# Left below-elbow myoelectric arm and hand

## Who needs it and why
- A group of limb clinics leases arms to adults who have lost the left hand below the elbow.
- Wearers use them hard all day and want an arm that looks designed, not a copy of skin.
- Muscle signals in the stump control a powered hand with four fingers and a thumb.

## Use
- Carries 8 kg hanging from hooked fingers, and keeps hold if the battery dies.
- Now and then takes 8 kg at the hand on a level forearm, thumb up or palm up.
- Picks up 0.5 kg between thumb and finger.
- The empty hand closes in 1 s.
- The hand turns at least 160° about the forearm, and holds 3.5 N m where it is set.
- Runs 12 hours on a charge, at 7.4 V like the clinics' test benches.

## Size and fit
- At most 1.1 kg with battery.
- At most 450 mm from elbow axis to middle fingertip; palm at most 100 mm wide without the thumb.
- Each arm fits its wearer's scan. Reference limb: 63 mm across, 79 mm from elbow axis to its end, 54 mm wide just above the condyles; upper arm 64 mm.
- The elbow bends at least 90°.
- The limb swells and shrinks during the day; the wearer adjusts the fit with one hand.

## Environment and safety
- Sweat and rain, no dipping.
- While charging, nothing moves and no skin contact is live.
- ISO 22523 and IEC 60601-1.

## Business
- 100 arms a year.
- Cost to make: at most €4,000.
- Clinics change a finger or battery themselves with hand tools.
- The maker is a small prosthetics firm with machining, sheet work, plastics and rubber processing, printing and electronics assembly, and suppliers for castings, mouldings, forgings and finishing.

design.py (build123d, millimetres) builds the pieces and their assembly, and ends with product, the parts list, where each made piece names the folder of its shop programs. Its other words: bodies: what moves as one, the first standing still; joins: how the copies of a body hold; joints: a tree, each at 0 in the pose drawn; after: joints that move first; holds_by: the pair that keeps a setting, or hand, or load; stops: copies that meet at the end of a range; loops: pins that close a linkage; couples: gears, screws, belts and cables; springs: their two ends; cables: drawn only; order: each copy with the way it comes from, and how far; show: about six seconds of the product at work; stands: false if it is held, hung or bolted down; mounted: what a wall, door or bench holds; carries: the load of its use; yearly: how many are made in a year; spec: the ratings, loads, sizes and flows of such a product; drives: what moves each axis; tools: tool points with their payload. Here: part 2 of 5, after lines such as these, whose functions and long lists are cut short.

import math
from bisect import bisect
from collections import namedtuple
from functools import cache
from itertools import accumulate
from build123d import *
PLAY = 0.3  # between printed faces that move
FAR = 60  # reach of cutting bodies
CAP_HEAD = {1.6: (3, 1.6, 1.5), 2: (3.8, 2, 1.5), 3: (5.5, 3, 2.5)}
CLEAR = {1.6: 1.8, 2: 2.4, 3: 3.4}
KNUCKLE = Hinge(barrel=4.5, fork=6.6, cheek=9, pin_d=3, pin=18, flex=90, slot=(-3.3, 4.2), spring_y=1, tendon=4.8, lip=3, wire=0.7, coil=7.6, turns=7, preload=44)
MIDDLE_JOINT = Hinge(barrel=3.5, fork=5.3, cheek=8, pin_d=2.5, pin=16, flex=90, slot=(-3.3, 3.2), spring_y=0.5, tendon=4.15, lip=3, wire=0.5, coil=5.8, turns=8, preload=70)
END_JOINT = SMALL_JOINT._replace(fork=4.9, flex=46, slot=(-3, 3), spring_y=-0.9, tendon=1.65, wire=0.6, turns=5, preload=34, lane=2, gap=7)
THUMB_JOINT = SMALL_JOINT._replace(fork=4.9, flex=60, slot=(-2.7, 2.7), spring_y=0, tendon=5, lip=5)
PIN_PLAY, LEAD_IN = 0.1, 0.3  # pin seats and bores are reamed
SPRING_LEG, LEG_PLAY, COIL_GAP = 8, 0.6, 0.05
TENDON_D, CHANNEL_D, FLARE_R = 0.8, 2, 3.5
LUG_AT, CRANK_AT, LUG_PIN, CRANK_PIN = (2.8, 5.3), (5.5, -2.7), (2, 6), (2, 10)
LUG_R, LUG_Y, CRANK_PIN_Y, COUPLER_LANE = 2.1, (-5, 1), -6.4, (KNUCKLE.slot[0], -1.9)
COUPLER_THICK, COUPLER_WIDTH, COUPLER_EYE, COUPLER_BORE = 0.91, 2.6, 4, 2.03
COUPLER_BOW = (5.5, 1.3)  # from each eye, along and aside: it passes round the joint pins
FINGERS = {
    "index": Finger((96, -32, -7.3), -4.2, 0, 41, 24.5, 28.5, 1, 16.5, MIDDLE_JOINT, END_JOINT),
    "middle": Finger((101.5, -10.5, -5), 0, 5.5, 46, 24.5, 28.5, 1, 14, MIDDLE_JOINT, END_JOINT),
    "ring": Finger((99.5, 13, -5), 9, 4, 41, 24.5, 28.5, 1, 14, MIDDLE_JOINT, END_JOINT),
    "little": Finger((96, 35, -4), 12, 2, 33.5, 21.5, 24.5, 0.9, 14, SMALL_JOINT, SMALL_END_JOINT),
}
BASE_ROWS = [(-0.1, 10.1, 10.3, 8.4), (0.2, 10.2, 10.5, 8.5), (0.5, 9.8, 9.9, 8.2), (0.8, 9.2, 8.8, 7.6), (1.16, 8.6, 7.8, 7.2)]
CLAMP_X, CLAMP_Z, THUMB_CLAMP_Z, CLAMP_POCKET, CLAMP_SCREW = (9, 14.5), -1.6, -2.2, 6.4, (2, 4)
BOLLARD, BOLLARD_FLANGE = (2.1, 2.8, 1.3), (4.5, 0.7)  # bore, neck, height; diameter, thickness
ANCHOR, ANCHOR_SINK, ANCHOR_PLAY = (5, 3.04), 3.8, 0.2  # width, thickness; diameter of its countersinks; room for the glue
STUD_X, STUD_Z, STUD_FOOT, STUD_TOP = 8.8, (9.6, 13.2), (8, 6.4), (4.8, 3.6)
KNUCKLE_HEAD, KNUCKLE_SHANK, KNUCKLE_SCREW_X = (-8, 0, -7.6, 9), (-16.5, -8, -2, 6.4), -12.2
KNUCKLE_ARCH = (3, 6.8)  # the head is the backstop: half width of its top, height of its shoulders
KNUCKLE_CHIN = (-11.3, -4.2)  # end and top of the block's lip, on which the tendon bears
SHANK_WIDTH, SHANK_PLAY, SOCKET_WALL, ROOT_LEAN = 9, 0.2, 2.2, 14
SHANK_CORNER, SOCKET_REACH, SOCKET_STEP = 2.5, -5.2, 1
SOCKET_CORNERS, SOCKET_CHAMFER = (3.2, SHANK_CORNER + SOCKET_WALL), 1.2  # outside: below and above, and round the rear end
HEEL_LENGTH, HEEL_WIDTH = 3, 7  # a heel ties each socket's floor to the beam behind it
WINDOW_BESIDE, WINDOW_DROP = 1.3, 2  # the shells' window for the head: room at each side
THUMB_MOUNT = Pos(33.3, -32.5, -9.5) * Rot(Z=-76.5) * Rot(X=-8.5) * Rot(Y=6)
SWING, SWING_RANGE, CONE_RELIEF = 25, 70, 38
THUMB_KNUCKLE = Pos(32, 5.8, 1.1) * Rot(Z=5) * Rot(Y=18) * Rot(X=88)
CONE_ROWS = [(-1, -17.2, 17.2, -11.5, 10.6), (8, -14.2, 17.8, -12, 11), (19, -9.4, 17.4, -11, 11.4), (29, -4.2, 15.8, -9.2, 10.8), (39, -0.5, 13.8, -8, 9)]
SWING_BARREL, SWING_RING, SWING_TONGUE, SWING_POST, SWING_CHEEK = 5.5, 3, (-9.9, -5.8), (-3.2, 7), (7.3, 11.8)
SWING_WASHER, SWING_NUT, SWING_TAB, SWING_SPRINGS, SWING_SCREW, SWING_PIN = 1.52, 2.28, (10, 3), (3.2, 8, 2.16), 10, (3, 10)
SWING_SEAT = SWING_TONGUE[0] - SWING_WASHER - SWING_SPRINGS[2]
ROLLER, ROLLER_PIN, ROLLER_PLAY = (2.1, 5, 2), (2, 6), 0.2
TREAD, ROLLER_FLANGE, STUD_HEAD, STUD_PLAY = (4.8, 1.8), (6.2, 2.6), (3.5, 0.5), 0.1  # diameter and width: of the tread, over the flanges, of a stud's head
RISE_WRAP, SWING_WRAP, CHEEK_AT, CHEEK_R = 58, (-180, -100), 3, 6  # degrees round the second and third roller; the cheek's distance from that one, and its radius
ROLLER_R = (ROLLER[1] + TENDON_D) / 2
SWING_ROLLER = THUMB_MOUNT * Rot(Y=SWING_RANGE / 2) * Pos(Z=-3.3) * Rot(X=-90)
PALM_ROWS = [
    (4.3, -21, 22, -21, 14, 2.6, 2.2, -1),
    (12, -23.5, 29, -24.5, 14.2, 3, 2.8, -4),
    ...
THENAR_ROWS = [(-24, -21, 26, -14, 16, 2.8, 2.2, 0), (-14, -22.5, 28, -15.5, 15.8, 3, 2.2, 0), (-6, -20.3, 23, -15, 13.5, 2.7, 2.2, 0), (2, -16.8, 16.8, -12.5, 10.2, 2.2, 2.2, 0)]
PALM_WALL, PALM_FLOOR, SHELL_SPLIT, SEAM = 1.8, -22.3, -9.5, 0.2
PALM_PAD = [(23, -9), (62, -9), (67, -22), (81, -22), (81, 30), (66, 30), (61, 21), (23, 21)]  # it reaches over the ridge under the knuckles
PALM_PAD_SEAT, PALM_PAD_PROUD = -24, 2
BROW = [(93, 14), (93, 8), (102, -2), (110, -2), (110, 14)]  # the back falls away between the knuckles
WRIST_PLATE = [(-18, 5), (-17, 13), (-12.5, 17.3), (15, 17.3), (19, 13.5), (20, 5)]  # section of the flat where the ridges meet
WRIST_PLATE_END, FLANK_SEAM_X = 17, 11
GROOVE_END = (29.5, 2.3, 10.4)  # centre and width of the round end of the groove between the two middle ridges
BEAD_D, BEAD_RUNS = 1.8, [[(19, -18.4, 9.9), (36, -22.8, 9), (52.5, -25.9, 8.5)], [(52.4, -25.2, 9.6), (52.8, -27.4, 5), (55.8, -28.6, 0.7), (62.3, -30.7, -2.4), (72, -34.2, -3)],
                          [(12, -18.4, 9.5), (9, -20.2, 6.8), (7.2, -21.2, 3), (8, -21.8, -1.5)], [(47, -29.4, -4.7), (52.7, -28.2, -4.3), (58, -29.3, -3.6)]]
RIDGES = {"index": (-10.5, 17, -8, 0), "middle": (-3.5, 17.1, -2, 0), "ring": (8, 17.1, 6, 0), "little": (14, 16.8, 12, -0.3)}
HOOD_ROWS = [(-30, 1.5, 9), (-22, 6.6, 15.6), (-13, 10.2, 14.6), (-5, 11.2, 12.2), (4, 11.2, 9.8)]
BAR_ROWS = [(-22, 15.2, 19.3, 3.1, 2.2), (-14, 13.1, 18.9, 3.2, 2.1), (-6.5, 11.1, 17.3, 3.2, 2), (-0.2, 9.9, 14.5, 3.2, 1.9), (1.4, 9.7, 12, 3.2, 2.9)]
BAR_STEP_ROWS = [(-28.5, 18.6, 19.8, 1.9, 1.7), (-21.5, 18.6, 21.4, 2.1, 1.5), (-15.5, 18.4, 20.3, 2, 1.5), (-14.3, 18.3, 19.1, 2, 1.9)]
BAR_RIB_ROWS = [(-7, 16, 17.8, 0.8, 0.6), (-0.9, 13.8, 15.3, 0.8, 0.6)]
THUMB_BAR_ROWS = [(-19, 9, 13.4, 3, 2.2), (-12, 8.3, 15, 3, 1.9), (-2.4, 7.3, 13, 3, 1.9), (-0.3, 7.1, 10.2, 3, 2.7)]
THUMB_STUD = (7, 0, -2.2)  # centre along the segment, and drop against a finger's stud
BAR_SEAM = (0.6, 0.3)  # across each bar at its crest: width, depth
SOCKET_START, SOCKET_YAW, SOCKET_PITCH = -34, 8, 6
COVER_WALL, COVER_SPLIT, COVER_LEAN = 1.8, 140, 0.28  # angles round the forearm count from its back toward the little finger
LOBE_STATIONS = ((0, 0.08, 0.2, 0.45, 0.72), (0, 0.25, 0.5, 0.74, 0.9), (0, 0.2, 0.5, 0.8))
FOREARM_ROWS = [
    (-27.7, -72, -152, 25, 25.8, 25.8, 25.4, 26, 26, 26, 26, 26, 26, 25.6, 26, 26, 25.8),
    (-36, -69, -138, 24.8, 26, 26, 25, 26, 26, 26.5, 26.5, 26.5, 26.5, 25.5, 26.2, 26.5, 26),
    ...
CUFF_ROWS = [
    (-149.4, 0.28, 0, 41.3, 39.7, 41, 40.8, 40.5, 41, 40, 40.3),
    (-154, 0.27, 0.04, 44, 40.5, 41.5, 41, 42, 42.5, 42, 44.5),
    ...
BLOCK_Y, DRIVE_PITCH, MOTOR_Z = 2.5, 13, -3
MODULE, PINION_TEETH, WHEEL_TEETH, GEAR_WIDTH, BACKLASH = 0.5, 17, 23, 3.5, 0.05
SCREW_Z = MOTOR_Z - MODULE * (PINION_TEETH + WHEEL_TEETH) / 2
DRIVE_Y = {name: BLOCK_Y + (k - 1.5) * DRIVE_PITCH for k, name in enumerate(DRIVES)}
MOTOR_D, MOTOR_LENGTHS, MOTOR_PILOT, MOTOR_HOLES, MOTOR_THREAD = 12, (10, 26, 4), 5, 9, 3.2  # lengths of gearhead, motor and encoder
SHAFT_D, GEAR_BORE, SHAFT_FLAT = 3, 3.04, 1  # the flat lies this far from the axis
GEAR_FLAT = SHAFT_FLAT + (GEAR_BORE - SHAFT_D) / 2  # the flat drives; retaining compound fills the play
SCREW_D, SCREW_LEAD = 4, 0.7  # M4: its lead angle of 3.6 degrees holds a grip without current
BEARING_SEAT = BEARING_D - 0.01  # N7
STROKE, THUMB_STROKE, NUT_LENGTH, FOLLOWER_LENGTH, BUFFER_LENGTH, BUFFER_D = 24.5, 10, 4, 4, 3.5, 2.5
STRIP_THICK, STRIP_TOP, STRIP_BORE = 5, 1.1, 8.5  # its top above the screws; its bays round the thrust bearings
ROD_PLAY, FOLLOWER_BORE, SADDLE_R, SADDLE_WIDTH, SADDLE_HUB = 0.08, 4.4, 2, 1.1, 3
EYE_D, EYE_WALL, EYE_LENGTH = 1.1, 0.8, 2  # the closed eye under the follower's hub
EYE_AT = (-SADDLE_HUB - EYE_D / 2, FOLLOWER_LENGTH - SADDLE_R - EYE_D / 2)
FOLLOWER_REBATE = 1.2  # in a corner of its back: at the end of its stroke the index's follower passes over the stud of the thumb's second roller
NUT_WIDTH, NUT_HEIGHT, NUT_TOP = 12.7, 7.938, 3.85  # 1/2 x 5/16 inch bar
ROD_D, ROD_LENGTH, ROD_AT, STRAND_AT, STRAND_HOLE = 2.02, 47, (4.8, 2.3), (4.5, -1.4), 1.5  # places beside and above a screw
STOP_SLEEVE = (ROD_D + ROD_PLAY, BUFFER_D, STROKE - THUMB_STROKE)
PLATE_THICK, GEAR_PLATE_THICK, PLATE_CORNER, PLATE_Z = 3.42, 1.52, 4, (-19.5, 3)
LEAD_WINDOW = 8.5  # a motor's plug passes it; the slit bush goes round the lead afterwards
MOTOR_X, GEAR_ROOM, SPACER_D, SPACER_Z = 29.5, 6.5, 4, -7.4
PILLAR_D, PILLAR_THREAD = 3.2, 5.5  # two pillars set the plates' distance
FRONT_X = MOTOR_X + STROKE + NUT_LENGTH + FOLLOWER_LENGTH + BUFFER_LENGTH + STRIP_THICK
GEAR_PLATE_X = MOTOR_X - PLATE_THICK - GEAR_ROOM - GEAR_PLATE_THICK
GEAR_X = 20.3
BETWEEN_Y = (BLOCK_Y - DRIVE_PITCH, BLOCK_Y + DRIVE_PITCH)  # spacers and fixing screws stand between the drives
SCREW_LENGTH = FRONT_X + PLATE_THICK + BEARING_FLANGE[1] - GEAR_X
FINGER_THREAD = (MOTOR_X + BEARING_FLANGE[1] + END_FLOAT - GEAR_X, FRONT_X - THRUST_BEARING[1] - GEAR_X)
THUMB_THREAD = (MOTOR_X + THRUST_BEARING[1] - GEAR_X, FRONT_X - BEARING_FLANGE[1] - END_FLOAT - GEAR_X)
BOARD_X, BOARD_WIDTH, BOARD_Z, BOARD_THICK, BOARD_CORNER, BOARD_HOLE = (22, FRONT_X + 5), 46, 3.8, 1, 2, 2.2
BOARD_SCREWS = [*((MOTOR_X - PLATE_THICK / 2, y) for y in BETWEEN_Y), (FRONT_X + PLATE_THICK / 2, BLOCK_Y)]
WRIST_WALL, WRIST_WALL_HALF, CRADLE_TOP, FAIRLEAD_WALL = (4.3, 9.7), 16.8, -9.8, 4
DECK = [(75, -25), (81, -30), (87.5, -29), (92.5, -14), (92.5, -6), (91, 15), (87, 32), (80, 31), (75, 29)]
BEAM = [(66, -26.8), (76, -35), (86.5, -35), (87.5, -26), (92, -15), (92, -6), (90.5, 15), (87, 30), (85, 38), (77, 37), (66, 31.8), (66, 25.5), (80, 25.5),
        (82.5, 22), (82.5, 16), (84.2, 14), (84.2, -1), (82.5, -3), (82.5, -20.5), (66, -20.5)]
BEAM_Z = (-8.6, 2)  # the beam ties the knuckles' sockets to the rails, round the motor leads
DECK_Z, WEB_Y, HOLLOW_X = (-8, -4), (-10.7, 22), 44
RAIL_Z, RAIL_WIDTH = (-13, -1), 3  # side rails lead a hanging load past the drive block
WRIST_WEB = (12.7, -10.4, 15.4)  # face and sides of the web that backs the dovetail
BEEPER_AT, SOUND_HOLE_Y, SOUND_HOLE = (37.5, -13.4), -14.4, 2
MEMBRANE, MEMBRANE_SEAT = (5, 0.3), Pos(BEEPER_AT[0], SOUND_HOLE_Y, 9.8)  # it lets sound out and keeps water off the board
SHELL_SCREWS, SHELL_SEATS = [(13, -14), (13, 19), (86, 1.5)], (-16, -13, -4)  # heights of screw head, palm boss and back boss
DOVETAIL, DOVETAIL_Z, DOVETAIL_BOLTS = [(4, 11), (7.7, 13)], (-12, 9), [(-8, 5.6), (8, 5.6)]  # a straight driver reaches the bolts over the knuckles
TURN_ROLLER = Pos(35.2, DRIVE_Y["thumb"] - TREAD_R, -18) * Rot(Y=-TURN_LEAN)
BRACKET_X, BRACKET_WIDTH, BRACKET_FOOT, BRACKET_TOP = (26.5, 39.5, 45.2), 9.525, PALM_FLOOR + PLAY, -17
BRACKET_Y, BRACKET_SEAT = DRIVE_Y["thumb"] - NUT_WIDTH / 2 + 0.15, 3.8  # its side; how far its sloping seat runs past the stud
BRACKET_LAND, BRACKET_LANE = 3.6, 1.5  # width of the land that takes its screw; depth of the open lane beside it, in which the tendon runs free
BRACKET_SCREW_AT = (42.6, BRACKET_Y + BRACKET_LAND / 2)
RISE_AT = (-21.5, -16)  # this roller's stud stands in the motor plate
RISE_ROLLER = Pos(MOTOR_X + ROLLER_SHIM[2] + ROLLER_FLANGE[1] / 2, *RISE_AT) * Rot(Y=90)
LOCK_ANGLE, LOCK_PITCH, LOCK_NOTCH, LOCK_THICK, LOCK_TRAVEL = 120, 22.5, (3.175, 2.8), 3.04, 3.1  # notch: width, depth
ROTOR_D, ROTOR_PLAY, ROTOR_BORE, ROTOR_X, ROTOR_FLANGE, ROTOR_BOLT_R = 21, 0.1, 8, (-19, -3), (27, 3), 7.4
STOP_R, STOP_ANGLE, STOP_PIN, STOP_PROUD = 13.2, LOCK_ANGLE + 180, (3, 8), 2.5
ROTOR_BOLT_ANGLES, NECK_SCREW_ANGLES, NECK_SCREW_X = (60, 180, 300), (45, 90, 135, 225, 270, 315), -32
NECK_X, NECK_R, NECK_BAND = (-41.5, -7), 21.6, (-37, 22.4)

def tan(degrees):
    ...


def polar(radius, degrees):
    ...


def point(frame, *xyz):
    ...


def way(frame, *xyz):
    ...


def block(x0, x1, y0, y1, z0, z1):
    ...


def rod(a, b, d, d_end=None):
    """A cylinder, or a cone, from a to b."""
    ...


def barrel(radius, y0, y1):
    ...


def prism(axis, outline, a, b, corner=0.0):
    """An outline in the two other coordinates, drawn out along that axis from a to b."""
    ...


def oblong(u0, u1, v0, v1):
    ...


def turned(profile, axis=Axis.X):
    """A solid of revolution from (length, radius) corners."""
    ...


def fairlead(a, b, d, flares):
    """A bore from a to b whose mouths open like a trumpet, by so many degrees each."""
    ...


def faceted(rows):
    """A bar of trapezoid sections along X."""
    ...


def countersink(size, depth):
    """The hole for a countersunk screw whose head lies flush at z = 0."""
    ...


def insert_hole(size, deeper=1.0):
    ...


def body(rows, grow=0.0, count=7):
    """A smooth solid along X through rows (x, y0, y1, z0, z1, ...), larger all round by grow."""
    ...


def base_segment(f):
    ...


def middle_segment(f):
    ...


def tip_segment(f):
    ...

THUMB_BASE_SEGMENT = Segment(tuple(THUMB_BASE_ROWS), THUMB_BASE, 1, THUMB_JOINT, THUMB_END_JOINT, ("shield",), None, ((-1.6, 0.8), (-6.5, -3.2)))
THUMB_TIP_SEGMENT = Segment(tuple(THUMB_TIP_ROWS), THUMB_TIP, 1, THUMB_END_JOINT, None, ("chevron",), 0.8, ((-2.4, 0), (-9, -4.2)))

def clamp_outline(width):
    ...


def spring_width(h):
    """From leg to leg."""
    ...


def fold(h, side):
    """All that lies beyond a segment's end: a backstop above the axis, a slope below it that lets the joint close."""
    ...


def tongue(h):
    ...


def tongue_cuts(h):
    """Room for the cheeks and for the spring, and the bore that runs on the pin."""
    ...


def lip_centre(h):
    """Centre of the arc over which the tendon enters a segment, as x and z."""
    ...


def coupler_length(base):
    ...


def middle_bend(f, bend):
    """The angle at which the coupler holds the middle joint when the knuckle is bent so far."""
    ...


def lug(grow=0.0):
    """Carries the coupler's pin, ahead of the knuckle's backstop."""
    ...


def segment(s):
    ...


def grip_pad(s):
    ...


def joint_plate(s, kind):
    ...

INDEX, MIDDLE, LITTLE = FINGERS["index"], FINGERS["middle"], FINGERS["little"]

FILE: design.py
def make_base_segment():
    return segment(base_segment(INDEX))


def make_long_base_segment():
    return segment(base_segment(MIDDLE))


def make_little_base_segment():
    return segment(base_segment(LITTLE))


def make_middle_segment():
    return segment(middle_segment(INDEX))


def make_little_middle_segment():
    return segment(middle_segment(LITTLE))


def make_fingertip():
    return segment(tip_segment(INDEX))


def make_little_fingertip():
    return segment(tip_segment(LITTLE))


def make_thumb_segment():
    return segment(THUMB_BASE_SEGMENT)


def make_thumb_tip():
    return segment(THUMB_TIP_SEGMENT)


def make_base_pad():
    return grip_pad(base_segment(INDEX))


def make_long_base_pad():
    return grip_pad(base_segment(MIDDLE))


def make_little_base_pad():
    return grip_pad(base_segment(LITTLE))


def make_middle_pad():
    return grip_pad(middle_segment(INDEX))


def make_little_middle_pad():
    return grip_pad(middle_segment(LITTLE))


def make_tip_pad():
    return grip_pad(tip_segment(INDEX))


def make_little_tip_pad():
    return grip_pad(tip_segment(LITTLE))


def make_thumb_pad():
    return grip_pad(THUMB_TIP_SEGMENT)


def make_base_trim():
    return joint_plate(base_segment(INDEX), "base")


def make_long_base_trim():
    return joint_plate(base_segment(MIDDLE), "base")


def make_little_base_trim():
    return joint_plate(base_segment(LITTLE), "base")


def make_middle_trim():
    return joint_plate(middle_segment(INDEX), "middle")


def make_little_middle_trim():
    return joint_plate(middle_segment(LITTLE), "middle")


def make_shield():
    return joint_plate(middle_segment(INDEX), "shield")


def make_little_shield():
    return joint_plate(middle_segment(LITTLE), "shield")


def make_thumb_shield():
    return joint_plate(THUMB_BASE_SEGMENT, "shield")


def make_chevron():
    return joint_plate(tip_segment(INDEX), "chevron")


def make_little_chevron():
    return joint_plate(tip_segment(LITTLE), "chevron")


def make_thumb_chevron():
    return joint_plate(THUMB_TIP_SEGMENT, "chevron")


def make_knuckle_stud():
    with BuildPart() as piece:
        for z, size in zip(STUD_Z, (STUD_FOOT, STUD_TOP)):
            with BuildSketch(Plane.XY.offset(z)):
                Rectangle(*size)
        loft(ruled=True)
        chamfer(piece.edges().group_by(Axis.Z)[-1], 0.3)
    return piece.part


def stud_place(s):
    return Pos(THUMB_STUD) if s == THUMB_BASE_SEGMENT else Pos(STUD_X * s.girth, 0, (s.girth - 1) * BASE_ROWS[1][2])


def stud_seat(s):
    x, y = (size / 2 + 0.1 for size in STUD_FOOT)
    return stud_place(s) * block(-x, x, -y, y, STUD_Z[0], 20)


def coupler_outline(f):
    length, (along_it, aside) = coupler_length(f.base), COUPLER_BOW
    spine = [(0, 0), (along_it, aside), (length - along_it, -aside), (length, 0)]
    with BuildSketch() as outline:
        Polygon(*((x, y - COUPLER_WIDTH / 2) for x, y in spine), *((x, y + COUPLER_WIDTH / 2) for x, y in reversed(spine)), align=None)
        with Locations(spine[0], spine[-1]):
            Circle(COUPLER_EYE / 2)
    return outline.sketch


def coupler(f):
    with BuildPart() as piece:
        extrude(coupler_outline(f), COUPLER_THICK)
        with Locations((0, 0), (coupler_length(f.base), 0)):
            Hole(COUPLER_BORE / 2)
    return piece.part


def make_coupler():
    return coupler(INDEX)


def make_long_coupler():
    return coupler(MIDDLE)


def make_little_coupler():
    return coupler(LITTLE)


def bollard_profile():
    (bore, d, height), (flange, thick) = BOLLARD, BOLLARD_FLANGE
    return [(height, bore / 2), (height, d / 2), (thick, d / 2), (thick, flange / 2), (0, flange / 2), (0, bore / 2)]


def make_bollard():
    return round_unit(bollard_profile())


def make_anchor_plate():
    with BuildPart() as piece:
        extrude(clamp_outline(ANCHOR[0]), ANCHOR[1])
        with Locations(*((x, 0, ANCHOR[1]) for x in CLAMP_X)):
            CounterSinkHole(CLAMP_SCREW[0] / 2, ANCHOR_SINK / 2, counter_sink_angle=90)
    return piece.part


def knuckle_head(x0, x1, beside=0.0, grow=0.0):
    (_, _, z0, z1), (top, shoulder), side = KNUCKLE_HEAD, KNUCKLE_ARCH, KNUCKLE.fork - PLAY
    half = [(side + beside, z0 - grow), (side + grow, shoulder + grow / 2), (top + grow, z1 + grow)]
    if beside:
        half.insert(1, (side + beside, shoulder - WINDOW_DROP))
    return prism("x", half + [(-y, z) for y, z in reversed(half)], x0, x1)


def make_knuckle_block():
    # The fixed half of a knuckle; its shank plugs into the chassis, so that a finger comes off as a unit
    x0, _, z0, z1 = KNUCKLE_SHANK
    (lip_x, lip_z), half = lip_centre(KNUCKLE), CHANNEL_D / 2
    roof, lip = lip_z + KNUCKLE.lip + CHANNEL_D, Pos(-lip_x, 0, lip_z) * barrel(KNUCKLE.lip, -SHANK_WIDTH, SHANK_WIDTH)
    with BuildPart() as piece:
        add(knuckle_head(*KNUCKLE_HEAD[:2]))
        add(block(x0, SOCKET_REACH, -FAR, FAR, SOCKET_STEP - PLAY, FAR), mode=Mode.SUBTRACT)
        add(prism("x", oblong(-SHANK_WIDTH / 2, SHANK_WIDTH / 2, z0, z1), x0, SOCKET_REACH, SHANK_CORNER))
        chamfer(piece.edges().group_by(Axis.X)[0], 0.6)
        add(block(KNUCKLE_CHIN[0], KNUCKLE_HEAD[0], -SHANK_WIDTH / 2, SHANK_WIDTH / 2, KNUCKLE_HEAD[2], KNUCKLE_CHIN[1]))
        add(fold(KNUCKLE, -1), mode=Mode.SUBTRACT)
        add(tongue(KNUCKLE))
        add(tongue_cuts(KNUCKLE)[2:], mode=Mode.SUBTRACT)
        add(lug() - barrel((KNUCKLE.coil + KNUCKLE.wire) / 2 + 0.1, *KNUCKLE.slot))
        add([block(0, 10, *COUPLER_LANE, 0, 10), Pos(LUG_AT[0], 0, LUG_AT[1]) * barrel(LUG_PIN[0] / 2, *LUG_Y)], mode=Mode.SUBTRACT)
        # the tendon's way: its floor is rounded toward the joint, and its floor and sides toward the drive block
        add(block(-lip_x, 0, -half, half, lip_z, roof) - lip, mode=Mode.SUBTRACT)
        add(block(KNUCKLE_CHIN[0], -lip_x, -half - FLARE_R, half + FLARE_R, lip_z, roof) - lip
            - [rod((-lip_x, side * (half + FLARE_R), -10), (-lip_x, side * (half + FLARE_R), 0), 2 * FLARE_R) for side in (1, -1)], mode=Mode.SUBTRACT)
        add(Pos(KNUCKLE_SCREW_X, 0, KNUCKLE_SHANK[3]) * insert_hole(2, 1.5), mode=Mode.SUBTRACT)
    return piece.part


def bar_seat(rows, wall=0.0):
    """The recess under a bar, or with a wall what backs it."""
    half = max(r[3] for r in rows) + 0.1 + wall
    under = [(rows[0][0] - 0.1 - wall, rows[0][1]), *(r[:2] for r in rows[1:]), (rows[-1][0] + 1, rows[-1][1])]
    return prism("y", [*((x, z - wall) for x, z in under), (under[-1][0], 30), (under[0][0], 30)], -half, half)


CONE_CHANNEL = (Vector(SWING_BARREL, -1.2, 0), point(THUMB_KNUCKLE, -2.6, 0.5, -5.7))


def make_thumb_cone():
    head_face, (tab, tab_width) = SWING_SEAT - PLAY, SWING_TAB
    with BuildPart() as piece:
        add(body(CONE_ROWS))
        add(prism("y", [(0, 0), (0, 30), (-20, 30), (-20, -30), polar(40, -CONE_RELIEF)], -30, 30), mode=Mode.SUBTRACT)
        # fork of the swing joint: the screw's head runs in one cheek, the pin sits in the other
        add([barrel(SWING_BARREL - 1, head_face - CAP_HEAD[3][1], head_face), barrel(SWING_BARREL, *SWING_CHEEK)])
        add([barrel(SWING_BARREL + PLAY, head_face, SWING_CHEEK[0]), barrel(CAP_HEAD[3][0] / 2 + 0.1, -30, 0),
             barrel(SWING_PIN[0] / 2, 0, 30), barrel(SWING_PIN[0] / 2 + LEAD_IN, SWING_CHEEK[1], 30)], mode=Mode.SUBTRACT)
        add([block(0, tab + 0.5, y0 - PLAY, y1 + PLAY, -tab_width / 2 - 0.1, tab_width / 2 + 0.1)
             for y0, y1 in ((SWING_TONGUE[0] - SWING_WASHER, SWING_TONGUE[0]), (SWING_TONGUE[1], SWING_TONGUE[1] + SWING_NUT))], mode=Mode.SUBTRACT)
        with Locations(THUMB_KNUCKLE):
            add(fold(THUMB_JOINT, -1), mode=Mode.SUBTRACT)
            add(tongue(THUMB_JOINT))
            add([*tongue_cuts(THUMB_JOINT), bar_seat(THUMB_BAR_ROWS)], mode=Mode.SUBTRACT)
        add(fairlead(*CONE_CHANNEL, CHANNEL_D, (40, 40)), mode=Mode.SUBTRACT)
    return piece.part


def swing_washer_outline():
    with BuildSketch() as outline:
        Circle(SWING_BARREL)
        Rectangle(*SWING_TAB, align=(Align.MIN, Align.CENTER))
    return outline.sketch


def make_swing_washer():
    # Its tab keys it to the cone, so that nothing rubs on the screw's head
    with BuildPart() as piece:
        extrude(swing_washer_outline(), SWING_WASHER)
        Hole(CLEAR[3] / 2)
    return piece.part


def make_swing_nut():
    with BuildPart() as piece:
        extrude(swing_washer_outline(), SWING_NUT)
        Hole(3 / 2)
    return piece.part


def make_roller():
    return tube(*ROLLER)


def make_flanged_roller():
    (tread, between), (flange, width), bore = TREAD, ROLLER_FLANGE, ROLLER[0]
    half = [(0, bore / 2), (0, flange / 2), ((width - between) / 2, flange / 2), ((width - between) / 2, tread / 2)]
    return round_unit(half + [(width - z, r) for z, r in reversed(half)])


def bar_seam(rows):
    (x, z0, z1, low, high), (width, depth) = rows[1], BAR_SEAM
    return block(x, x + width, -low - 1, low + 1, z0 - 1, z1 + 1) - faceted([(end, z0 - 1, z1 - depth, low - depth + 0.2, high - depth) for end in (x - 1, x + 1)])


def make_thumb_bar():
    with BuildPart() as piece:
        add(faceted(THUMB_BAR_ROWS))
        add(bar_seam(THUMB_BAR_ROWS), mode=Mode.SUBTRACT)
    return piece.part


def make_knuckle_bar():
    with BuildPart() as piece:
        for rows in (BAR_ROWS, BAR_STEP_ROWS, BAR_RIB_ROWS):
            add(faceted(rows))
        add(bar_seam(BAR_ROWS), mode=Mode.SUBTRACT)
    return piece.part


# ---------------------------------------------------------------- outer bodies of palm and forearm

def knuckle_frame(f):
    return Pos(f.at) * Rot(Z=f.fan) * Rot(X=f.roll)


def bar_frame(name):
    f, (_, _, fan, lift) = FINGERS[name], RIDGES[name]
    crest = BAR_ROWS[-1][2]
    return Pos(point(knuckle_frame(f), 0, 0, crest)) * Rot(Z=fan) * Pos(Z=lift - crest)


def ridge(name):
    y, z = RIDGES[name][:2]
    ends = Vector(WRIST_PLATE_END - 4, y, z), point(bar_frame(name), BAR_ROWS[0][0] - 0.2, 0, BAR_ROWS[0][2])
    return Solid.make_loft([Wire.make_polygon([end + Vector(0, *p) for p in ((-1, -13), (1, -13), (4.6, -3.2), (2.1, 0), (-2.1, 0), (-4.6, -3.2))]) for end in ends], ruled=True)


def hood(name):
    return bar_frame(name) * body([(x, -half, half, -0.9 * half, crest, 1.9, 2.2, 0.5) for x, half, crest in HOOD_ROWS])


def knuckle_room(f):
    """What a finger sweeps, and the window for its block."""
    left, right = {INDEX: -20, MIDDLE: -13.5}.get(f, -12), {INDEX: 10.7, LITTLE: 20}.get(f, 12.5)
    sweep = prism("y", [(-PLAY, 0), (-PLAY, 30), (30, 30), (30, -25), (-25 - PLAY, -25)], left, right)
    x0, _, z0, _ = KNUCKLE_HEAD
    r, half = KNUCKLE.barrel + 0.4, KNUCKLE.cheek + 0.5
    fork = prism("y", [(1, -r), (1, r), (-0.45 * r, r), (-r, 0.45 * r), (-r, -r)], -half, right if f == LITTLE else half)
    window = knuckle_head(x0 - 1, 1, WINDOW_BESIDE, PLAY)
    chin = block(KNUCKLE_CHIN[0] - 1, x0, -SHANK_WIDTH / 2 - 1, SHANK_WIDTH / 2 + 1, z0 - PLAY, 0)
    return [knuckle_frame(f) * cut for cut in (sweep, fork, window, chin)]


def thumb_room():
    """What the thumb's cone sweeps."""
    lowest = -SWING_RANGE - CONE_RELIEF
    return THUMB_MOUNT * prism("y", [(0, 0), (0, 30), (30, 30), (30, -30), polar(30, lowest)], -24, 19.5)


@cache
def palm_skin():
    with BuildPart() as skin:
        add(body(PALM_ROWS, count=14))
        add(prism("y", BROW, -FAR, FAR), mode=Mode.SUBTRACT)
        add(THUMB_MOUNT * body(THENAR_ROWS))
        add(prism("x", WRIST_PLATE, PALM_ROWS[0][0], WRIST_PLATE_END))
        for name in FINGERS:
            add(hood(name))
            add(ridge(name))
        x, y, width = GROOVE_END
        add(prism("y", [(WRIST_PLATE_END - 1, 10), (WRIST_PLATE_END - 1, 16.85), (x, 16.25), (x, 10)], y - width / 2 - 1.5, y + width / 2 + 1.5) - rod((x, y, 5), (x, y, 20), width))
        for run in BEAD_RUNS:
            path = Edge.make_spline(run)
            add(Solid.sweep(Face(Wire.make_circle(BEAD_D / 2, Plane(path @ 0, z_dir=path % 0))), Wire([path])))
        for name, f in FINGERS.items():
            add(knuckle_room(f), mode=Mode.SUBTRACT)
            add([bar_frame(name) * bar_seat(rows) for rows in (BAR_ROWS, BAR_STEP_ROWS)], mode=Mode.SUBTRACT)
        add(thumb_room(), mode=Mode.SUBTRACT)
    return skin.part


def socket_centre(x):
    run = max(SOCKET_START - x, 0)
    return Vector(x, run * tan(SOCKET_YAW), -run * tan(SOCKET_PITCH))


def round_arm(x, angle, radius, lean=0.0, slant=0.0):
    z, y = polar(radius, angle)
    return socket_centre(x - lean * z - slant * y) + Vector(0, y, z)


def lobes(row, grow=0.0):
    """The points of the back, palm-side and thumb-side lobes in one row."""
    x, seam, crease, *radii = row
    lean = COVER_LEAN * (x - FOREARM_ROWS[0][0]) / (FOREARM_ROWS[-1][0] - FOREARM_ROWS[0][0])
    bounds = seam, COVER_SPLIT, crease + 360, seam + 360
    angles = [a + share * (b - a) for a, b, shares in zip(bounds, bounds[1:], LOBE_STATIONS) for share in shares]
    points = [round_arm(x, angle, radius + grow, lean) for angle, radius in zip([*angles, seam], [*radii, radii[0]])]
    starts = [0, *accumulate(map(len, LOBE_STATIONS))]
    return [points[a:b + 1] for a, b in zip(starts, starts[1:])]


def lobe_edge(points, k):
    return Edge.make_spline(points, parameters=[*LOBE_STATIONS[k], 1])


@cache
def forearm_skin(grow=0.0):
    return Solid.make_loft([Wire([lobe_edge(points, k) for k, points in enumerate(lobes(row, grow))]) for row in FOREARM_ROWS])


def cover_wall(which):
    """A cover over those lobes, drawn back from its two seams."""
    wires = []
    for row in FOREARM_ROWS:
        sides = [[lobes(row, grow)[k] for k in which] for grow in (0, -COVER_WALL)]
        for side in sides:
            for points, end, inner in ((side[0], 0, 1), (side[-1], -1, -2)):
                points[end] += (points[inner] - points[end]).normalized() * PLAY
        outer, inner = sides
        wires.append(Wire([*(lobe_edge(points, k) for k, points in zip(which, outer)), Edge.make_line(outer[-1][-1], inner[-1][-1]),
                           *(lobe_edge(points, k) for k, points in zip(which[::-1], inner[::-1])), Edge.make_line(inner[0][0], outer[0][0])]))
    return Solid.make_loft(wires)


def cuff_section(row, grow, past=0.0):
    x, lean, slant, *radii = row
    points = [round_arm(x + past, 45 * i, radii[i % 8] + grow, lean, slant) for i in range(3, 11)]
    return Wire([Edge.make_spline(points, periodic=True, parameters=list(range(9)))])


@cache
def cuff_skin(grow=0.0):
    """With a negative grow: the room inside, which runs a little past both ends."""
    return Solid.make_loft([cuff_section(row, grow, 0.3 * (grow < 0) * ((row == CUFF_ROWS[0]) - (row == CUFF_ROWS[-1]))) for row in CUFF_ROWS])


def shield_outline(half):
    """Curved in front, with straight facets at the sides and behind."""
    corners = [Vector(x, y, z) for x, y, z in half] + [Vector(x, -y, z) for x, y, z in half[-2:0:-1]]
    return Wire([Edge.make_spline([*corners[-2:], *corners[:3]], parameters=[0, 1, 2, 3, 4]), *(Edge.make_line(a, b) for a, b in zip(corners[2:-2], corners[3:-1]))])

# ---------------------------------------------------------------- palm

@cache
def palm_room(wall=PALM_WALL):
    back = wall * math.sqrt(2)
    with BuildPart() as room:
        add(body([(PALM_ROWS[0][0] - 1, *PALM_ROWS[0][1:]), *PALM_ROWS[1:]], -wall, 14))
        add(THUMB_MOUNT * body(THENAR_ROWS, -wall))
        add([Pos(-wall, 0, -wall) * prism("y", BROW, -FAR, FAR), block(0, 120, -FAR, FAR, -FAR, PALM_FLOOR + wall - PALM_WALL),
             Pos(way(THUMB_MOUNT, -1, 0, 0) * wall) * thumb_room()], mode=Mode.SUBTRACT)
        add([Pos(-back, {INDEX: wall, LITTLE: -wall}.get(f, 0), 0) * knuckle_room(f)[0] for f in FINGERS.values()], mode=Mode.SUBTRACT)
        add([bar_frame(name) * bar_seat(BAR_ROWS, 1.3) for name in FINGERS], mode=Mode.SUBTRACT)
    return room.part


def knuckle_socket(f, grow=0.0):
    x0, x1, z0, z1 = KNUCKLE_SHANK
    half = SHANK_WIDTH / 2 + SOCKET_WALL + grow
    with BuildPart() as socket:
        add(block(x0 - grow, SOCKET_REACH + grow, -half, half, z0 - SOCKET_WALL - grow, z1 + SOCKET_WALL + grow))
        for level, corner in zip((0, -1), SOCKET_CORNERS):
            fillet(socket.edges().filter_by(Axis.X).group_by(Axis.Z)[level], corner + grow)
        chamfer(socket.edges().group_by(Axis.X)[0], SOCKET_CHAMFER + grow / 2)
        add(block(x1 + grow, 0, -FAR, FAR, -FAR, SOCKET_STEP - grow), mode=Mode.SUBTRACT)
    return knuckle_frame(f) * socket.part


@cache
def palm_wall():
    with BuildPart() as wall:
        add(palm_skin())
        add(palm_room(), mode=Mode.SUBTRACT)
        add([knuckle_socket(f, 0.5) for f in FINGERS.values()], mode=Mode.SUBTRACT)
        with Locations(THUMB_MOUNT):  # window for the thumb's hinge, and a way for the key that sets its friction
            add([barrel(CAP_HEAD[3][0] / 2 + PLAY, -30, 0), barrel(SWING_BARREL + 0.6, SWING_SEAT - 4, SWING_CHEEK[1] + 0.7),
                 block(-8, 1, SWING_TONGUE[0] - 1, SWING_POST[1] + 1, -9.5, SWING_BARREL + 0.4)], mode=Mode.SUBTRACT)
    return wall.part


def make_back_shell():
    with BuildPart() as piece:
        add(palm_wall())
        split(bisect_by=Plane.XY.offset(SHELL_SPLIT + SEAM / 2), keep=Keep.TOP)
        for x, y in SHELL_SCREWS:  # bosses for the inserts
            add(rod((x, y, SHELL_SEATS[2]), (x, y, 20), 6) & body(PALM_ROWS, -PALM_WALL / 2, 14))
            add(Pos(x, y, SHELL_SEATS[2]) * Rot(X=180) * insert_hole(2, 2), mode=Mode.SUBTRACT)
        with Locations(MEMBRANE_SEAT):  # sound hole behind the first ridge, with a flat seat for its membrane
            add(rod((0, 0, 0), (0, 0, 2), MEMBRANE[0] + 1))
            add(rod((0, 0, 0), (0, 0, 10), SOUND_HOLE), mode=Mode.SUBTRACT)
        # panel seam across the ridges, and a short one on the wrist plate's flank
        add(block(WRIST_PLATE_END - 0.6, WRIST_PLATE_END + 0.1, WRIST_PLATE[1][0] - 2, WRIST_PLATE[4][0] + 2, WRIST_PLATE[2][1] - 0.7, 20), mode=Mode.SUBTRACT)
        flank = [*((y + 0.4, z - 0.4) for y, z in WRIST_PLATE[1:3]), *((y - 1, z + 1) for y, z in WRIST_PLATE[2:0:-1])]
        add([prism("x", flank, x - 0.6, x + 0.1) for x in (FLANK_SEAM_X, WRIST_PLATE_END)], mode=Mode.SUBTRACT)
    return piece.part


def palm_pad_zone(grow=0.0):
    with BuildSketch(Plane.XY.offset(PALM_PAD_SEAT)) as outline:
        Polygon(*PALM_PAD, align=None)
        fillet(outline.vertices(), 6)
        if grow:
            offset(amount=grow)
    return Solid.extrude(outline.sketch.face(), (0, 0, -FAR))


def make_palm_shell():
    head, top, _ = SHELL_SEATS
    with BuildPart() as piece:
        add(palm_wall())
        split(bisect_by=Plane.XY.offset(SHELL_SPLIT - SEAM / 2), keep=Keep.BOTTOM)
        for x, y in SHELL_SCREWS:  # counterbored bosses
            add(rod((x, y, top), (x, y, -30), 6.8) & palm_room(PALM_WALL / 2))
            add([rod((x, y, top), (x, y, head), CLEAR[2]), rod((x, y, head), (x, y, -30), CAP_HEAD[2][0] + 0.6)], mode=Mode.SUBTRACT)
        add(palm_pad_zone(0.2), mode=Mode.SUBTRACT)
    return piece.part


def make_palm_pad():
    # What the fingers hold is pressed into it
    with BuildPart() as piece:
        add(palm_pad_zone())
        add(body(PALM_ROWS, PALM_PAD_PROUD, 14), mode=Mode.INTERSECT)
        add([knuckle_room(f)[0] for f in FINGERS.values()], mode=Mode.SUBTRACT)
    return piece.part


def dovetail(grow, z0, z1):
    half = [(x, y + grow) for x, y in DOVETAIL]
    return prism("z", half + [(x, -y) for x, y in reversed(half)], z0, z1)


def cable_slot(x0, x1):
    return prism("x", oblong(-ROTOR_BORE / 2 - 0.5, ROTOR_BORE / 2 + 0.5, -ROTOR_BORE / 2 - 0.5, 6.5), x0, x1, 2.5)


def facing(at, direction):
    """A place whose Z points that way."""
    return Location(Plane(at, z_dir=direction))


BLOCK_SCREWS = [facing((x, y, PALM_FLOOR + PLAY), (0, 0, -1)) for x in (MOTOR_X - PLATE_THICK / 2, FRONT_X + PLATE_THICK / 2) for y in BETWEEN_Y]
BRACKET_SCREW = facing((*BRACKET_SCREW_AT, BRACKET_FOOT), (0, 0, -1))
CHEEK = SWING_ROLLER * Rot(Z=SWING_WRAP[0]) * Pos(ROLLER_R, -CHEEK_AT)  # Y runs along the cord
KNUCKLE_SCREW = Pos(KNUCKLE_SCREW_X, 0, KNUCKLE_SHANK[3] + SOCKET_WALL)


def make_chassis():
    # Carries the wrist dovetail, the drive block, the four knuckles and the thumb
    front = FRONT_X + PLATE_THICK
    y0, y1, floor = BLOCK_Y - 2 * DRIVE_PITCH - PLAY, BLOCK_Y + 2 * DRIVE_PITCH + PLAY, PLATE_Z[0]
    x0, x1, z0, z1 = KNUCKLE_SHANK
    slot = ROLLER[2] / 2 + ROLLER_PLAY
    with BuildPart() as piece:
        # cradle and cross walls, trimmed to the inside of the shells
        add(block(WRIST_WALL[1], front, -FAR, y1 + RAIL_WIDTH, -FAR, CRADLE_TOP))
        add(block(*WRIST_WALL, -WRIST_WALL_HALF, WRIST_WALL_HALF, -FAR, FAR))
        add(block(WRIST_WALL[1], GEAR_PLATE_X - 2, -WRIST_WALL_HALF, SHELL_SCREWS[1][1] + 3, -FAR, SHELL_SEATS[2]))
        add(block(front, front + FAIRLEAD_WALL, y0 - RAIL_WIDTH, y1 + RAIL_WIDTH, -FAR, DECK_Z[1]))
        add([block(WRIST_WALL[1] + 3.5, front, *ys, *RAIL_Z) for ys in ((y0 - RAIL_WIDTH, SHELL_SCREWS[0][1] - 3.5), (SHELL_SCREWS[1][1] + 3.5, y1 + RAIL_WIDTH))])
        add(block(WRIST_WALL[1] + 3.5, GEAR_PLATE_X, y0, y1, RAIL_Z[0], SHELL_SEATS[2]))
        add(prism("y", [(WRIST_WALL[1], -5), (WRIST_WALL[1], 20), (WRIST_WEB[0], 20), (WRIST_WEB[0], 2), (GEAR_PLATE_X, -0.5), (GEAR_PLATE_X, -5)], *WRIST_WEB[1:]))
        add(block(WRIST_WALL[1] - 2, GEAR_PLATE_X, y0, y1, RAIL_Z[0] + 2, RAIL_Z[1]))
        add(prism("z", BEAM, *BEAM_Z))
        add(palm_room(PALM_WALL + PLAY), mode=Mode.INTERSECT)
        # knuckle deck with its webs and sockets
        add(prism("z", DECK, *DECK_Z))
        add([prism("y", [(front + 1, floor), (front + 1, DECK_Z[0]), (88, DECK_Z[0])], y - 1.2, y + 1.2) for y in (*WEB_Y, BLOCK_Y + 1)])
        add(rod((*SHELL_SCREWS[2], SHELL_SEATS[1]), (*SHELL_SCREWS[2], DECK_Z[1]), 6.4))
        add([knuckle_socket(f) for f in FINGERS.values()])
        with Locations(*map(knuckle_frame, FINGERS.values())):
            half = SHANK_WIDTH / 2 + SHANK_PLAY
            add(prism("y", [(x0 - HEEL_LENGTH, 0), (x0 - HEEL_LENGTH, z0), (x0, z0 - SOCKET_WALL), (x1, z0 - SOCKET_WALL), (x1, 0)], -HEEL_WIDTH / 2, HEEL_WIDTH / 2))
            add([prism("x", oblong(-half, half, z0 - PLAY, z1), x0 - 0.5, 0, SHANK_CORNER + SHANK_PLAY), KNUCKLE_SCREW * countersink(2, 4),
                 block(x1, 0, -KNUCKLE.fork, KNUCKLE.fork, -10, SOCKET_STEP), block(SOCKET_REACH, 0, -KNUCKLE.fork, KNUCKLE.fork, -10, 10),
                 block(KNUCKLE_CHIN[0] - 0.5, x1, -half - PLAY, half + PLAY, -10, KNUCKLE_CHIN[1] + 0.25)], mode=Mode.SUBTRACT)
        # thumb mount: the tongue of the friction clamp, and a post for the roller and the pin
        add(THUMB_MOUNT * block(-12, 0, SWING_TONGUE[0], SWING_POST[1], -9, SWING_BARREL - 0.1) - thumb_room())
        with Locations(THUMB_MOUNT):
            add([barrel(SWING_BARREL, *ys) for ys in (SWING_TONGUE, SWING_POST)])
            add([barrel(SWING_BARREL + PLAY, *ys) for ys in ((SWING_SEAT - 4, SWING_TONGUE[0]), (SWING_TONGUE[1], SWING_POST[0]), (SWING_POST[1], SWING_CHEEK[1] + 0.5))], mode=Mode.SUBTRACT)
            add([*(barrel(SWING_RING, y - PLAY, y + PLAY) for y in SWING_TONGUE), barrel(1.6, *SWING_TONGUE), barrel((SWING_PIN[0] + PIN_PLAY) / 2, 0, 10),
                 barrel(SWING_PIN[0] / 2 + PLAY, SWING_CHEEK[1], SWING_CHEEK[1] + SWING_PIN[1] + 2),
                 prism("y", [(-13, -9.5), (-13, -6), (-4.5, 1.5), (7, 1.5), (7, -9.5)], -slot, slot)], mode=Mode.SUBTRACT)
        add(SWING_ROLLER * rod((0, 0, SWING_POST[0]), (0, 0, 10), ROLLER_PIN[0]), mode=Mode.SUBTRACT)
        # bed of the drive block, and a window where the palm is hollow
        add(prism("x", [(y0, 10), (y0, floor + 1.8), (y0 + 2.2, floor), (y1 - 2.2, floor), (y1, floor + 1.8), (y1, 10)], GEAR_PLATE_X - 0.4, front), mode=Mode.SUBTRACT)
        add([block(GEAR_PLATE_X - 1.9, GEAR_PLATE_X, y - 2.4, y + 2.4, z - 2.4, 10) for y, z in SPACER_HOLES], mode=Mode.SUBTRACT)
        add([rod((GEAR_X - 1, *yz), (GEAR_X + GEAR_WIDTH + 1, *yz), MODULE * (WHEEL_TEETH + 2) + 1) for yz in on_drives(SCREW_Z)], mode=Mode.SUBTRACT)
        add([prism("y", oblong(HOLLOW_X, FRONT_X - 1, -FAR, RAIL_Z[0]), -FAR, -12, 5), block(HOLLOW_X, front, -FAR, y0 - RAIL_WIDTH + 0.7, -FAR, 0),
             prism("z", oblong(BRACKET_X[-1] + 4, FRONT_X - 4, -2, 18), -FAR, 0, 4)], mode=Mode.SUBTRACT)
        add([place * countersink(2, 4) for place in (*BLOCK_SCREWS, BRACKET_SCREW)], mode=Mode.SUBTRACT)
        add([block(front - 1, front + 0.9, y - 5.5, y + 5.5, SCREW_Z - 4, 10) for y in DRIVE_Y.values()], mode=Mode.SUBTRACT)
        # the cheek before the thumb's third roller, room for the second, a window for the bracket of the first, and the fingers' fairleads
        with Locations(CHEEK):
            add(block(-slot, slot, -CHEEK_AT - 1, 0, -slot, 2 * slot), mode=Mode.SUBTRACT)
            add(rod(*((side * CHANNEL_D, 0, TENDON_D + CHEEK_R) for side in (1, -1)), 2 * CHEEK_R) & block(-slot - PLAY, slot + PLAY, 0.5 - CHEEK_AT, CHEEK_AT - 0.5, 0, 2 * slot + PLAY))
        add(block(MOTOR_X, RISE_ROLLER.position.X + ROLLER_FLANGE[1] / 2 + 1, RISE_AT[0] - ROLLER_FLANGE[0] / 2 - 2 * PLAY, RISE_AT[0], floor, 10), mode=Mode.SUBTRACT)
        add(block(BRACKET_X[0] - 2 * PLAY, BRACKET_X[1], BRACKET_Y, BRACKET_Y + BRACKET_WIDTH + 2 * PLAY, -FAR, floor + 1), mode=Mode.SUBTRACT)
        add([fairlead((front, y, z), (front + FAIRLEAD_WALL, y, z), STRAND_HOLE - 0.3, (0, 60)) for y, z in strand_holes()], mode=Mode.SUBTRACT)
        # wrist dovetail, its bolts and the cables' way
        add([dovetail(0.15, -FAR, DOVETAIL_Z[1]), cable_slot(0, GEAR_PLATE_X), *(rod((0, *yz), (WRIST_WEB[0], *yz), CLEAR[2]) for yz in DOVETAIL_BOLTS)], mode=Mode.SUBTRACT)
        for x, y in SHELL_SCREWS:
            add([rod((x, y, SHELL_SEATS[2]), (x, y, -30), CLEAR[2]), rod((x, y, SHELL_SEATS[1]), (x, y, -30), 7.4), rod((x, y, SHELL_SEATS[2]), (x, y, 20), 6.5)], mode=Mode.SUBTRACT)
    return piece.part


def make_roller_bracket():
    (heel, toe, end), back, floor, seat = BRACKET_X, TURN_ROLLER.position.X - 1, PLATE_Z[0], -ROLLER_FLANGE[1] / 2
    side_view = [(heel, BRACKET_FOOT), (toe, BRACKET_FOOT), (toe, floor), (end, floor), (end, BRACKET_TOP), (back, BRACKET_TOP), (back, floor), (heel, floor)]
    with BuildPart() as piece:
        add(prism("y", side_view, BRACKET_Y, BRACKET_Y + BRACKET_WIDTH))
        add(block(heel, end, BRACKET_Y + BRACKET_LAND, FAR, BRACKET_TOP - BRACKET_LANE, 0), mode=Mode.SUBTRACT)
        with Locations(TURN_ROLLER):
            add([block(-BRACKET_SEAT, BRACKET_SEAT, -FAR, FAR, seat, FAR), rod((0, 0, 0), (0, 0, -10), ROLLER_PIN[0])], mode=Mode.SUBTRACT)
        add(BRACKET_SCREW * rod((0, 0, 0), (0, 0, -10), 2), mode=Mode.SUBTRACT)
    return piece.part


# ---------------------------------------------------------------- drive block
# Its pieces are built with their thickness or axis along Z; across(x, y, z) stands them in the hand.

def across(x, y=0.0, z=0.0):
    return Location(Plane((x, y, z), x_dir=(0, 1, 0), z_dir=(1, 0, 0)))


def pair(offset, y=0.0, z=0.0):
    return [(y + side * offset[0], z + offset[1]) for side in (-1, 1)]


def rod_holes():
    return [p for y in DRIVE_Y.values() for p in pair(ROD_AT, y, SCREW_Z)]


def strand_holes():
    return [p for name, y in DRIVE_Y.items() if name != "thumb" for p in pair(STRAND_AT, y, SCREW_Z)]


def motor_holes():
    return [p for y in DRIVE_Y.values() for p in pair((MOTOR_HOLES / 2, 0), y, MOTOR_Z)]


def on_drives(z):
    return [(y, z) for y in DRIVE_Y.values()]


SPACER_HOLES = [(y, SPACER_Z) for y in BETWEEN_Y]
ROD_SEAT, ROD_SLIP = ROD_D - 0.02, ROD_D + 0.05  # the rods, and the stud of a roller, are pressed into the motor plate only
EDGE_THREAD, M2_PITCH = 4.2, 0.4


def plate_outline(lugs=()):
    with BuildSketch() as outline:
        with Locations((BLOCK_Y, sum(PLATE_Z) / 2)):
            RectangleRounded(4 * DRIVE_PITCH, PLATE_Z[1] - PLATE_Z[0], PLATE_CORNER if lugs else DRIVE_PITCH / 2)
        for y in lugs:
            with Locations((y, PLATE_Z[1])):
                Rectangle(4.5, 2 * (BOARD_Z - PLATE_Z[1]))
    return outline.sketch


def edge_holes(lugs):
    """Mouth and direction of the tapped holes in a plate's edges."""
    return [*((Vector(y, PLATE_Z[0], PLATE_THICK / 2), Vector(0, 1, 0)) for y in BETWEEN_Y), *((Vector(y, BOARD_Z, PLATE_THICK / 2), Vector(0, -1, 0)) for y in lugs)]


def block_plate(thickness, holes, lugs=(), sunk=()):
    with BuildPart() as piece:
        extrude(plate_outline(lugs), thickness)
        for d, places in holes:
            with Locations(*places):
                Hole(d / 2)
        for place in sunk:
            add(Pos(*place, thickness) * countersink(2, thickness), mode=Mode.SUBTRACT)
        if lugs:
            tapped = turned([(0, 0), (0, 1), (EDGE_THREAD, 1), (EDGE_THREAD, 0.8), (EDGE_THREAD + 0.7, 0.8), (EDGE_THREAD + 1.2, 0)], Axis.Z)
            add([facing(*mouth) * tapped for mouth in edge_holes(lugs)], mode=Mode.SUBTRACT)
    return piece.part


def make_motor_plate():
    return block_plate(PLATE_THICK, [(BEARING_SEAT, on_drives(SCREW_Z)), (MOTOR_PILOT, on_drives(MOTOR_Z)), (CLEAR[1.6], motor_holes()),
                                     (ROD_SEAT, [*rod_holes(), RISE_AT]), (CLEAR[2], SPACER_HOLES)], BETWEEN_Y)


def make_front_plate():
    return block_plate(PLATE_THICK, [(BEARING_SEAT, on_drives(SCREW_Z)), (LEAD_WINDOW, on_drives(MOTOR_Z)), (STRAND_HOLE, strand_holes()), (ROD_SLIP, rod_holes())], [BLOCK_Y], SPACER_HOLES)


def make_gear_plate():
    return block_plate(GEAR_PLATE_THICK, [(CLEAR[2], SPACER_HOLES)])


def tube(bore, outside, length):
    with BuildPart() as piece:
        Cylinder(outside / 2, length, align=(Align.CENTER, Align.CENTER, Align.MIN))
        Hole(bore / 2)
    return piece.part


def make_spacer():
    return tube(CLEAR[2], SPACER_D, GEAR_ROOM)


def make_pillar():
    length = FRONT_X - MOTOR_X
    tapped = [(0, 1), (PILLAR_THREAD, 1), (PILLAR_THREAD, 0.8), (PILLAR_THREAD + 1, 0.8), (PILLAR_THREAD + 1.5, 0)]
    return round_unit([(length, PILLAR_D / 2), (0, PILLAR_D / 2), *tapped, *((length - z, r) for z, r in reversed(tapped))])


def make_stop_sleeve():
    """Shortens the thumb's stroke."""
    return tube(*STOP_SLEEVE)


def spur_gear(teeth):
    """Involute teeth of 20 degrees on a bore with a flat."""
    pitch = MODULE * teeth / 2
    base, root, tip = polar(pitch, 20)[0], pitch - 1.25 * MODULE, pitch + MODULE

    def unwound(r):
        angle = math.acos(min(base / r, 1))
        return math.degrees(math.tan(angle) - angle)

    def flank(r, centre, side):
        return polar(r, centre + side * (90 / teeth - math.degrees(BACKLASH / 2 / pitch) + unwound(pitch) - unwound(r)))

    with BuildPart() as piece:
        with BuildSketch():
            with BuildLine():
                for centre in (360 * k / teeth for k in range(teeth)):
                    for side in (-1, 1):
                        Line(flank(root, centre, side), flank(base, centre, side))
                        ThreePointArc(*(flank(r, centre, side) for r in (base, pitch, tip)))
                    Line(flank(tip, centre, -1), flank(tip, centre, 1))
                    Line(flank(root, centre, 1), flank(root, centre + 360 / teeth, -1))
            make_face()
        extrude(amount=GEAR_WIDTH)
        with BuildSketch():
            Circle(GEAR_BORE / 2)
            split(bisect_by=Plane.YZ.offset(GEAR_FLAT), keep=Keep.BOTTOM)
        extrude(amount=GEAR_WIDTH, mode=Mode.SUBTRACT)
    return piece.part


def make_pinion():
    return spur_gear(PINION_TEETH)


def make_gear_wheel():
    return spur_gear(WHEEL_TEETH)


def lead_screw_profile(start, end):
    journal, crest = SHAFT_D / 2, SCREW_D / 2
    return [(0, 0), (0, journal - 0.3), (0.3, journal), (start, journal), (start, crest - 0.2), (start + 0.2, crest), (end - 0.2, crest),
            (end, crest - 0.2), (end, journal), (SCREW_LENGTH - 0.3, journal), (SCREW_LENGTH, journal - 0.3), (SCREW_LENGTH, 0)]


def lead_screw(shoulders):
    with BuildPart() as piece:
        add(turned(lead_screw_profile(*shoulders), Axis.Z))
        add(block(SHAFT_FLAT, SHAFT_D, -SHAFT_D, SHAFT_D, 0, GEAR_WIDTH), mode=Mode.SUBTRACT)
    return piece.part


def make_lead_screw():
    return lead_screw(FINGER_THREAD)


def make_thumb_lead_screw():
    return lead_screw(THUMB_THREAD)


def make_drive_nut():
    with BuildPart() as piece:
        with Locations((0, NUT_TOP, 0)):
            Box(NUT_WIDTH, NUT_HEIGHT, NUT_LENGTH, align=(Align.CENTER, Align.MAX, Align.MIN))
        with Locations(*pair(STRAND_AT)):
            Hole(STRAND_HOLE / 2)
        chamfer(piece.edges().filter_by(GeomType.CIRCLE), 0.25)
        Hole(SCREW_D / 2)
        with Locations(*pair(ROD_AT)):
            Hole((ROD_D + ROD_PLAY) / 2)
    return piece.part


def saddle(side):
    """The plane in which a strand turns behind the follower: X runs from the strand to the hub's underside."""
    y, z = STRAND_AT
    dip = math.degrees(math.asin((SADDLE_HUB + TENDON_D / 2) / math.hypot(y, z)) + math.atan2(z, y))
    return Pos(side * y, z) * Rot(Z=180 + dip if side > 0 else -dip)


def make_follower():
    """The tendon's bight is threaded through a closed eye under the hub, which shrouds the screw: however slack, it stays off the thread. It slides there,
    so both strands pull alike, and ring and little finger each close until they touch. The nut only pushes the follower, so a finger that is held shut leaves no slack."""
    half, side_wall, centre, fork = NUT_WIDTH / 2 - 0.15, SADDLE_WIDTH / 2, SADDLE_R + TENDON_D / 2, ROD_D / 2 + 0.1
    groove = (block(-3, centre, -side_wall, side_wall, 0, FOLLOWER_LENGTH) - Pos(centre, 0, FOLLOWER_LENGTH) * barrel(SADDLE_R, -1, 1)
              + block(centre, centre + 2, -side_wall, side_wall, 0, FOLLOWER_LENGTH - SADDLE_R))
    room = ROLLER_FLANGE[0] / 2 + PLAY
    hub = rod((0, 0, FOLLOWER_REBATE - STUD_HEAD[1] - STUD_PLAY), (0, 0, FOLLOWER_LENGTH), 2 * SADDLE_HUB)  # it stands proud in the rebate, beside the stud's head
    with BuildPart() as piece:
        add(block(-half, half, EYE_AT[0] - EYE_D / 2 - EYE_WALL, ROD_AT[1] + fork + 1, 0, FOLLOWER_LENGTH))
        chamfer(piece.edges().filter_by(Axis.Z).group_by(Axis.Y)[0], 1)
        Hole(FOLLOWER_BORE / 2)
        with Locations((0, MOTOR_Z - SCREW_Z)):
            Hole(MOTOR_D / 2 + PLAY)
        with Locations(*pair((DRIVE_PITCH / 2, SPACER_Z - SCREW_Z))):
            Hole(PILLAR_D / 2 + PLAY)
        with BuildSketch():
            with Locations(*pair((ROD_AT[0] + 1, ROD_AT[1]))):
                SlotCenterToCenter(2, 2 * fork)
        extrude(amount=FOLLOWER_LENGTH, mode=Mode.SUBTRACT)
        add([saddle(side) * groove - block(-EYE_LENGTH / 2, EYE_LENGTH / 2, -FAR, 0, 0, FOLLOWER_LENGTH) for side in (1, -1)], mode=Mode.SUBTRACT)
        add(rod((-half, *EYE_AT), (half, *EYE_AT), EYE_D), mode=Mode.SUBTRACT)
        add(Pos(RISE_AT[0] - DRIVE_Y["index"], RISE_AT[1] - SCREW_Z) * block(-room, room, -room, room, 0, FOLLOWER_REBATE) - hub, mode=Mode.SUBTRACT)
    return piece.part


def buffer_strip_outline():
    """A comb under the guide rods, with bays for the thrust bearings and notches for the strands."""
    with BuildSketch() as outline:
        add(plate_outline(BETWEEN_Y))
        offset(amount=-SEAM)
        split(bisect_by=Plane.XZ.offset(-SCREW_Z - STRIP_TOP))
        for d, places in ((STRIP_BORE, on_drives(SCREW_Z)), (STRAND_HOLE, strand_holes())):
            with Locations(*places):
                Circle(d / 2, mode=Mode.SUBTRACT)
    return outline.sketch


def make_buffer_strip():
    with BuildPart() as piece:
        extrude(buffer_strip_outline(), STRIP_THICK)
    return piece.part


def make_control_board():
    with BuildPart() as piece:
        with BuildSketch():
            with Locations((sum(BOARD_X) / 2, BLOCK_Y)):
                RectangleRounded(BOARD_X[1] - BOARD_X[0], BOARD_WIDTH, BOARD_CORNER)
            with Locations(*BOARD_SCREWS):
                Circle(BOARD_HOLE / 2, mode=Mode.SUBTRACT)
        extrude(amount=BOARD_THICK)
    return piece.part


def spring_tips(h, bend):
    half = spring_width(h) / 2
    return Vector(-SPRING_LEG, -half, h.coil / 2), point(Rot(Y=bend), SPRING_LEG, half, h.coil / 2)


def return_spring(h, bend):
    half, (inner, outer) = spring_width(h) / 2, spring_tips(h, bend)
    with BuildPart() as piece:
        with BuildSketch():
            with Locations((h.coil / 2, 0)):
                Rectangle(h.wire + 0.02, 2 * half + h.wire + 0.02)
        revolve(axis=Axis.Y)
        add([rod(inner, (0, -half, h.coil / 2), h.wire), rod(point(Rot(Y=bend), 0, half, h.coil / 2), outer, h.wire)])
    return piece.part


def spring_bend(h):
    return MIDDLE.bend if h == KNUCKLE else 0 if h.lane else round(middle_bend(MIDDLE, MIDDLE.bend))


def make_knuckle_spring():
    return return_spring(KNUCKLE, spring_bend(KNUCKLE))


def make_middle_spring():
    return return_spring(MIDDLE_JOINT, spring_bend(MIDDLE_JOINT))


def make_end_spring():
    return return_spring(END_JOINT, spring_bend(END_JOINT))


# ---------------------------------------------------------------- wrist

def round_wrist(x, angle, radius):
    """A place on a cylinder round X whose Z points outward; the angle counts from the back toward the little finger."""
    return Rot(X=-angle) * Pos(x, 0, radius)


ROTOR_BOLTS = [polar(ROTOR_BOLT_R, angle)[::-1] for angle in ROTOR_BOLT_ANGLES]
NECK_SCREWS = [round_wrist(NECK_SCREW_X, angle, NECK_BAND[1] - 0.3) for angle in NECK_SCREW_ANGLES]
STOP_AT, LOCK = polar(STOP_R, STOP_ANGLE)[::-1], round_wrist(0, LOCK_ANGLE, 0)
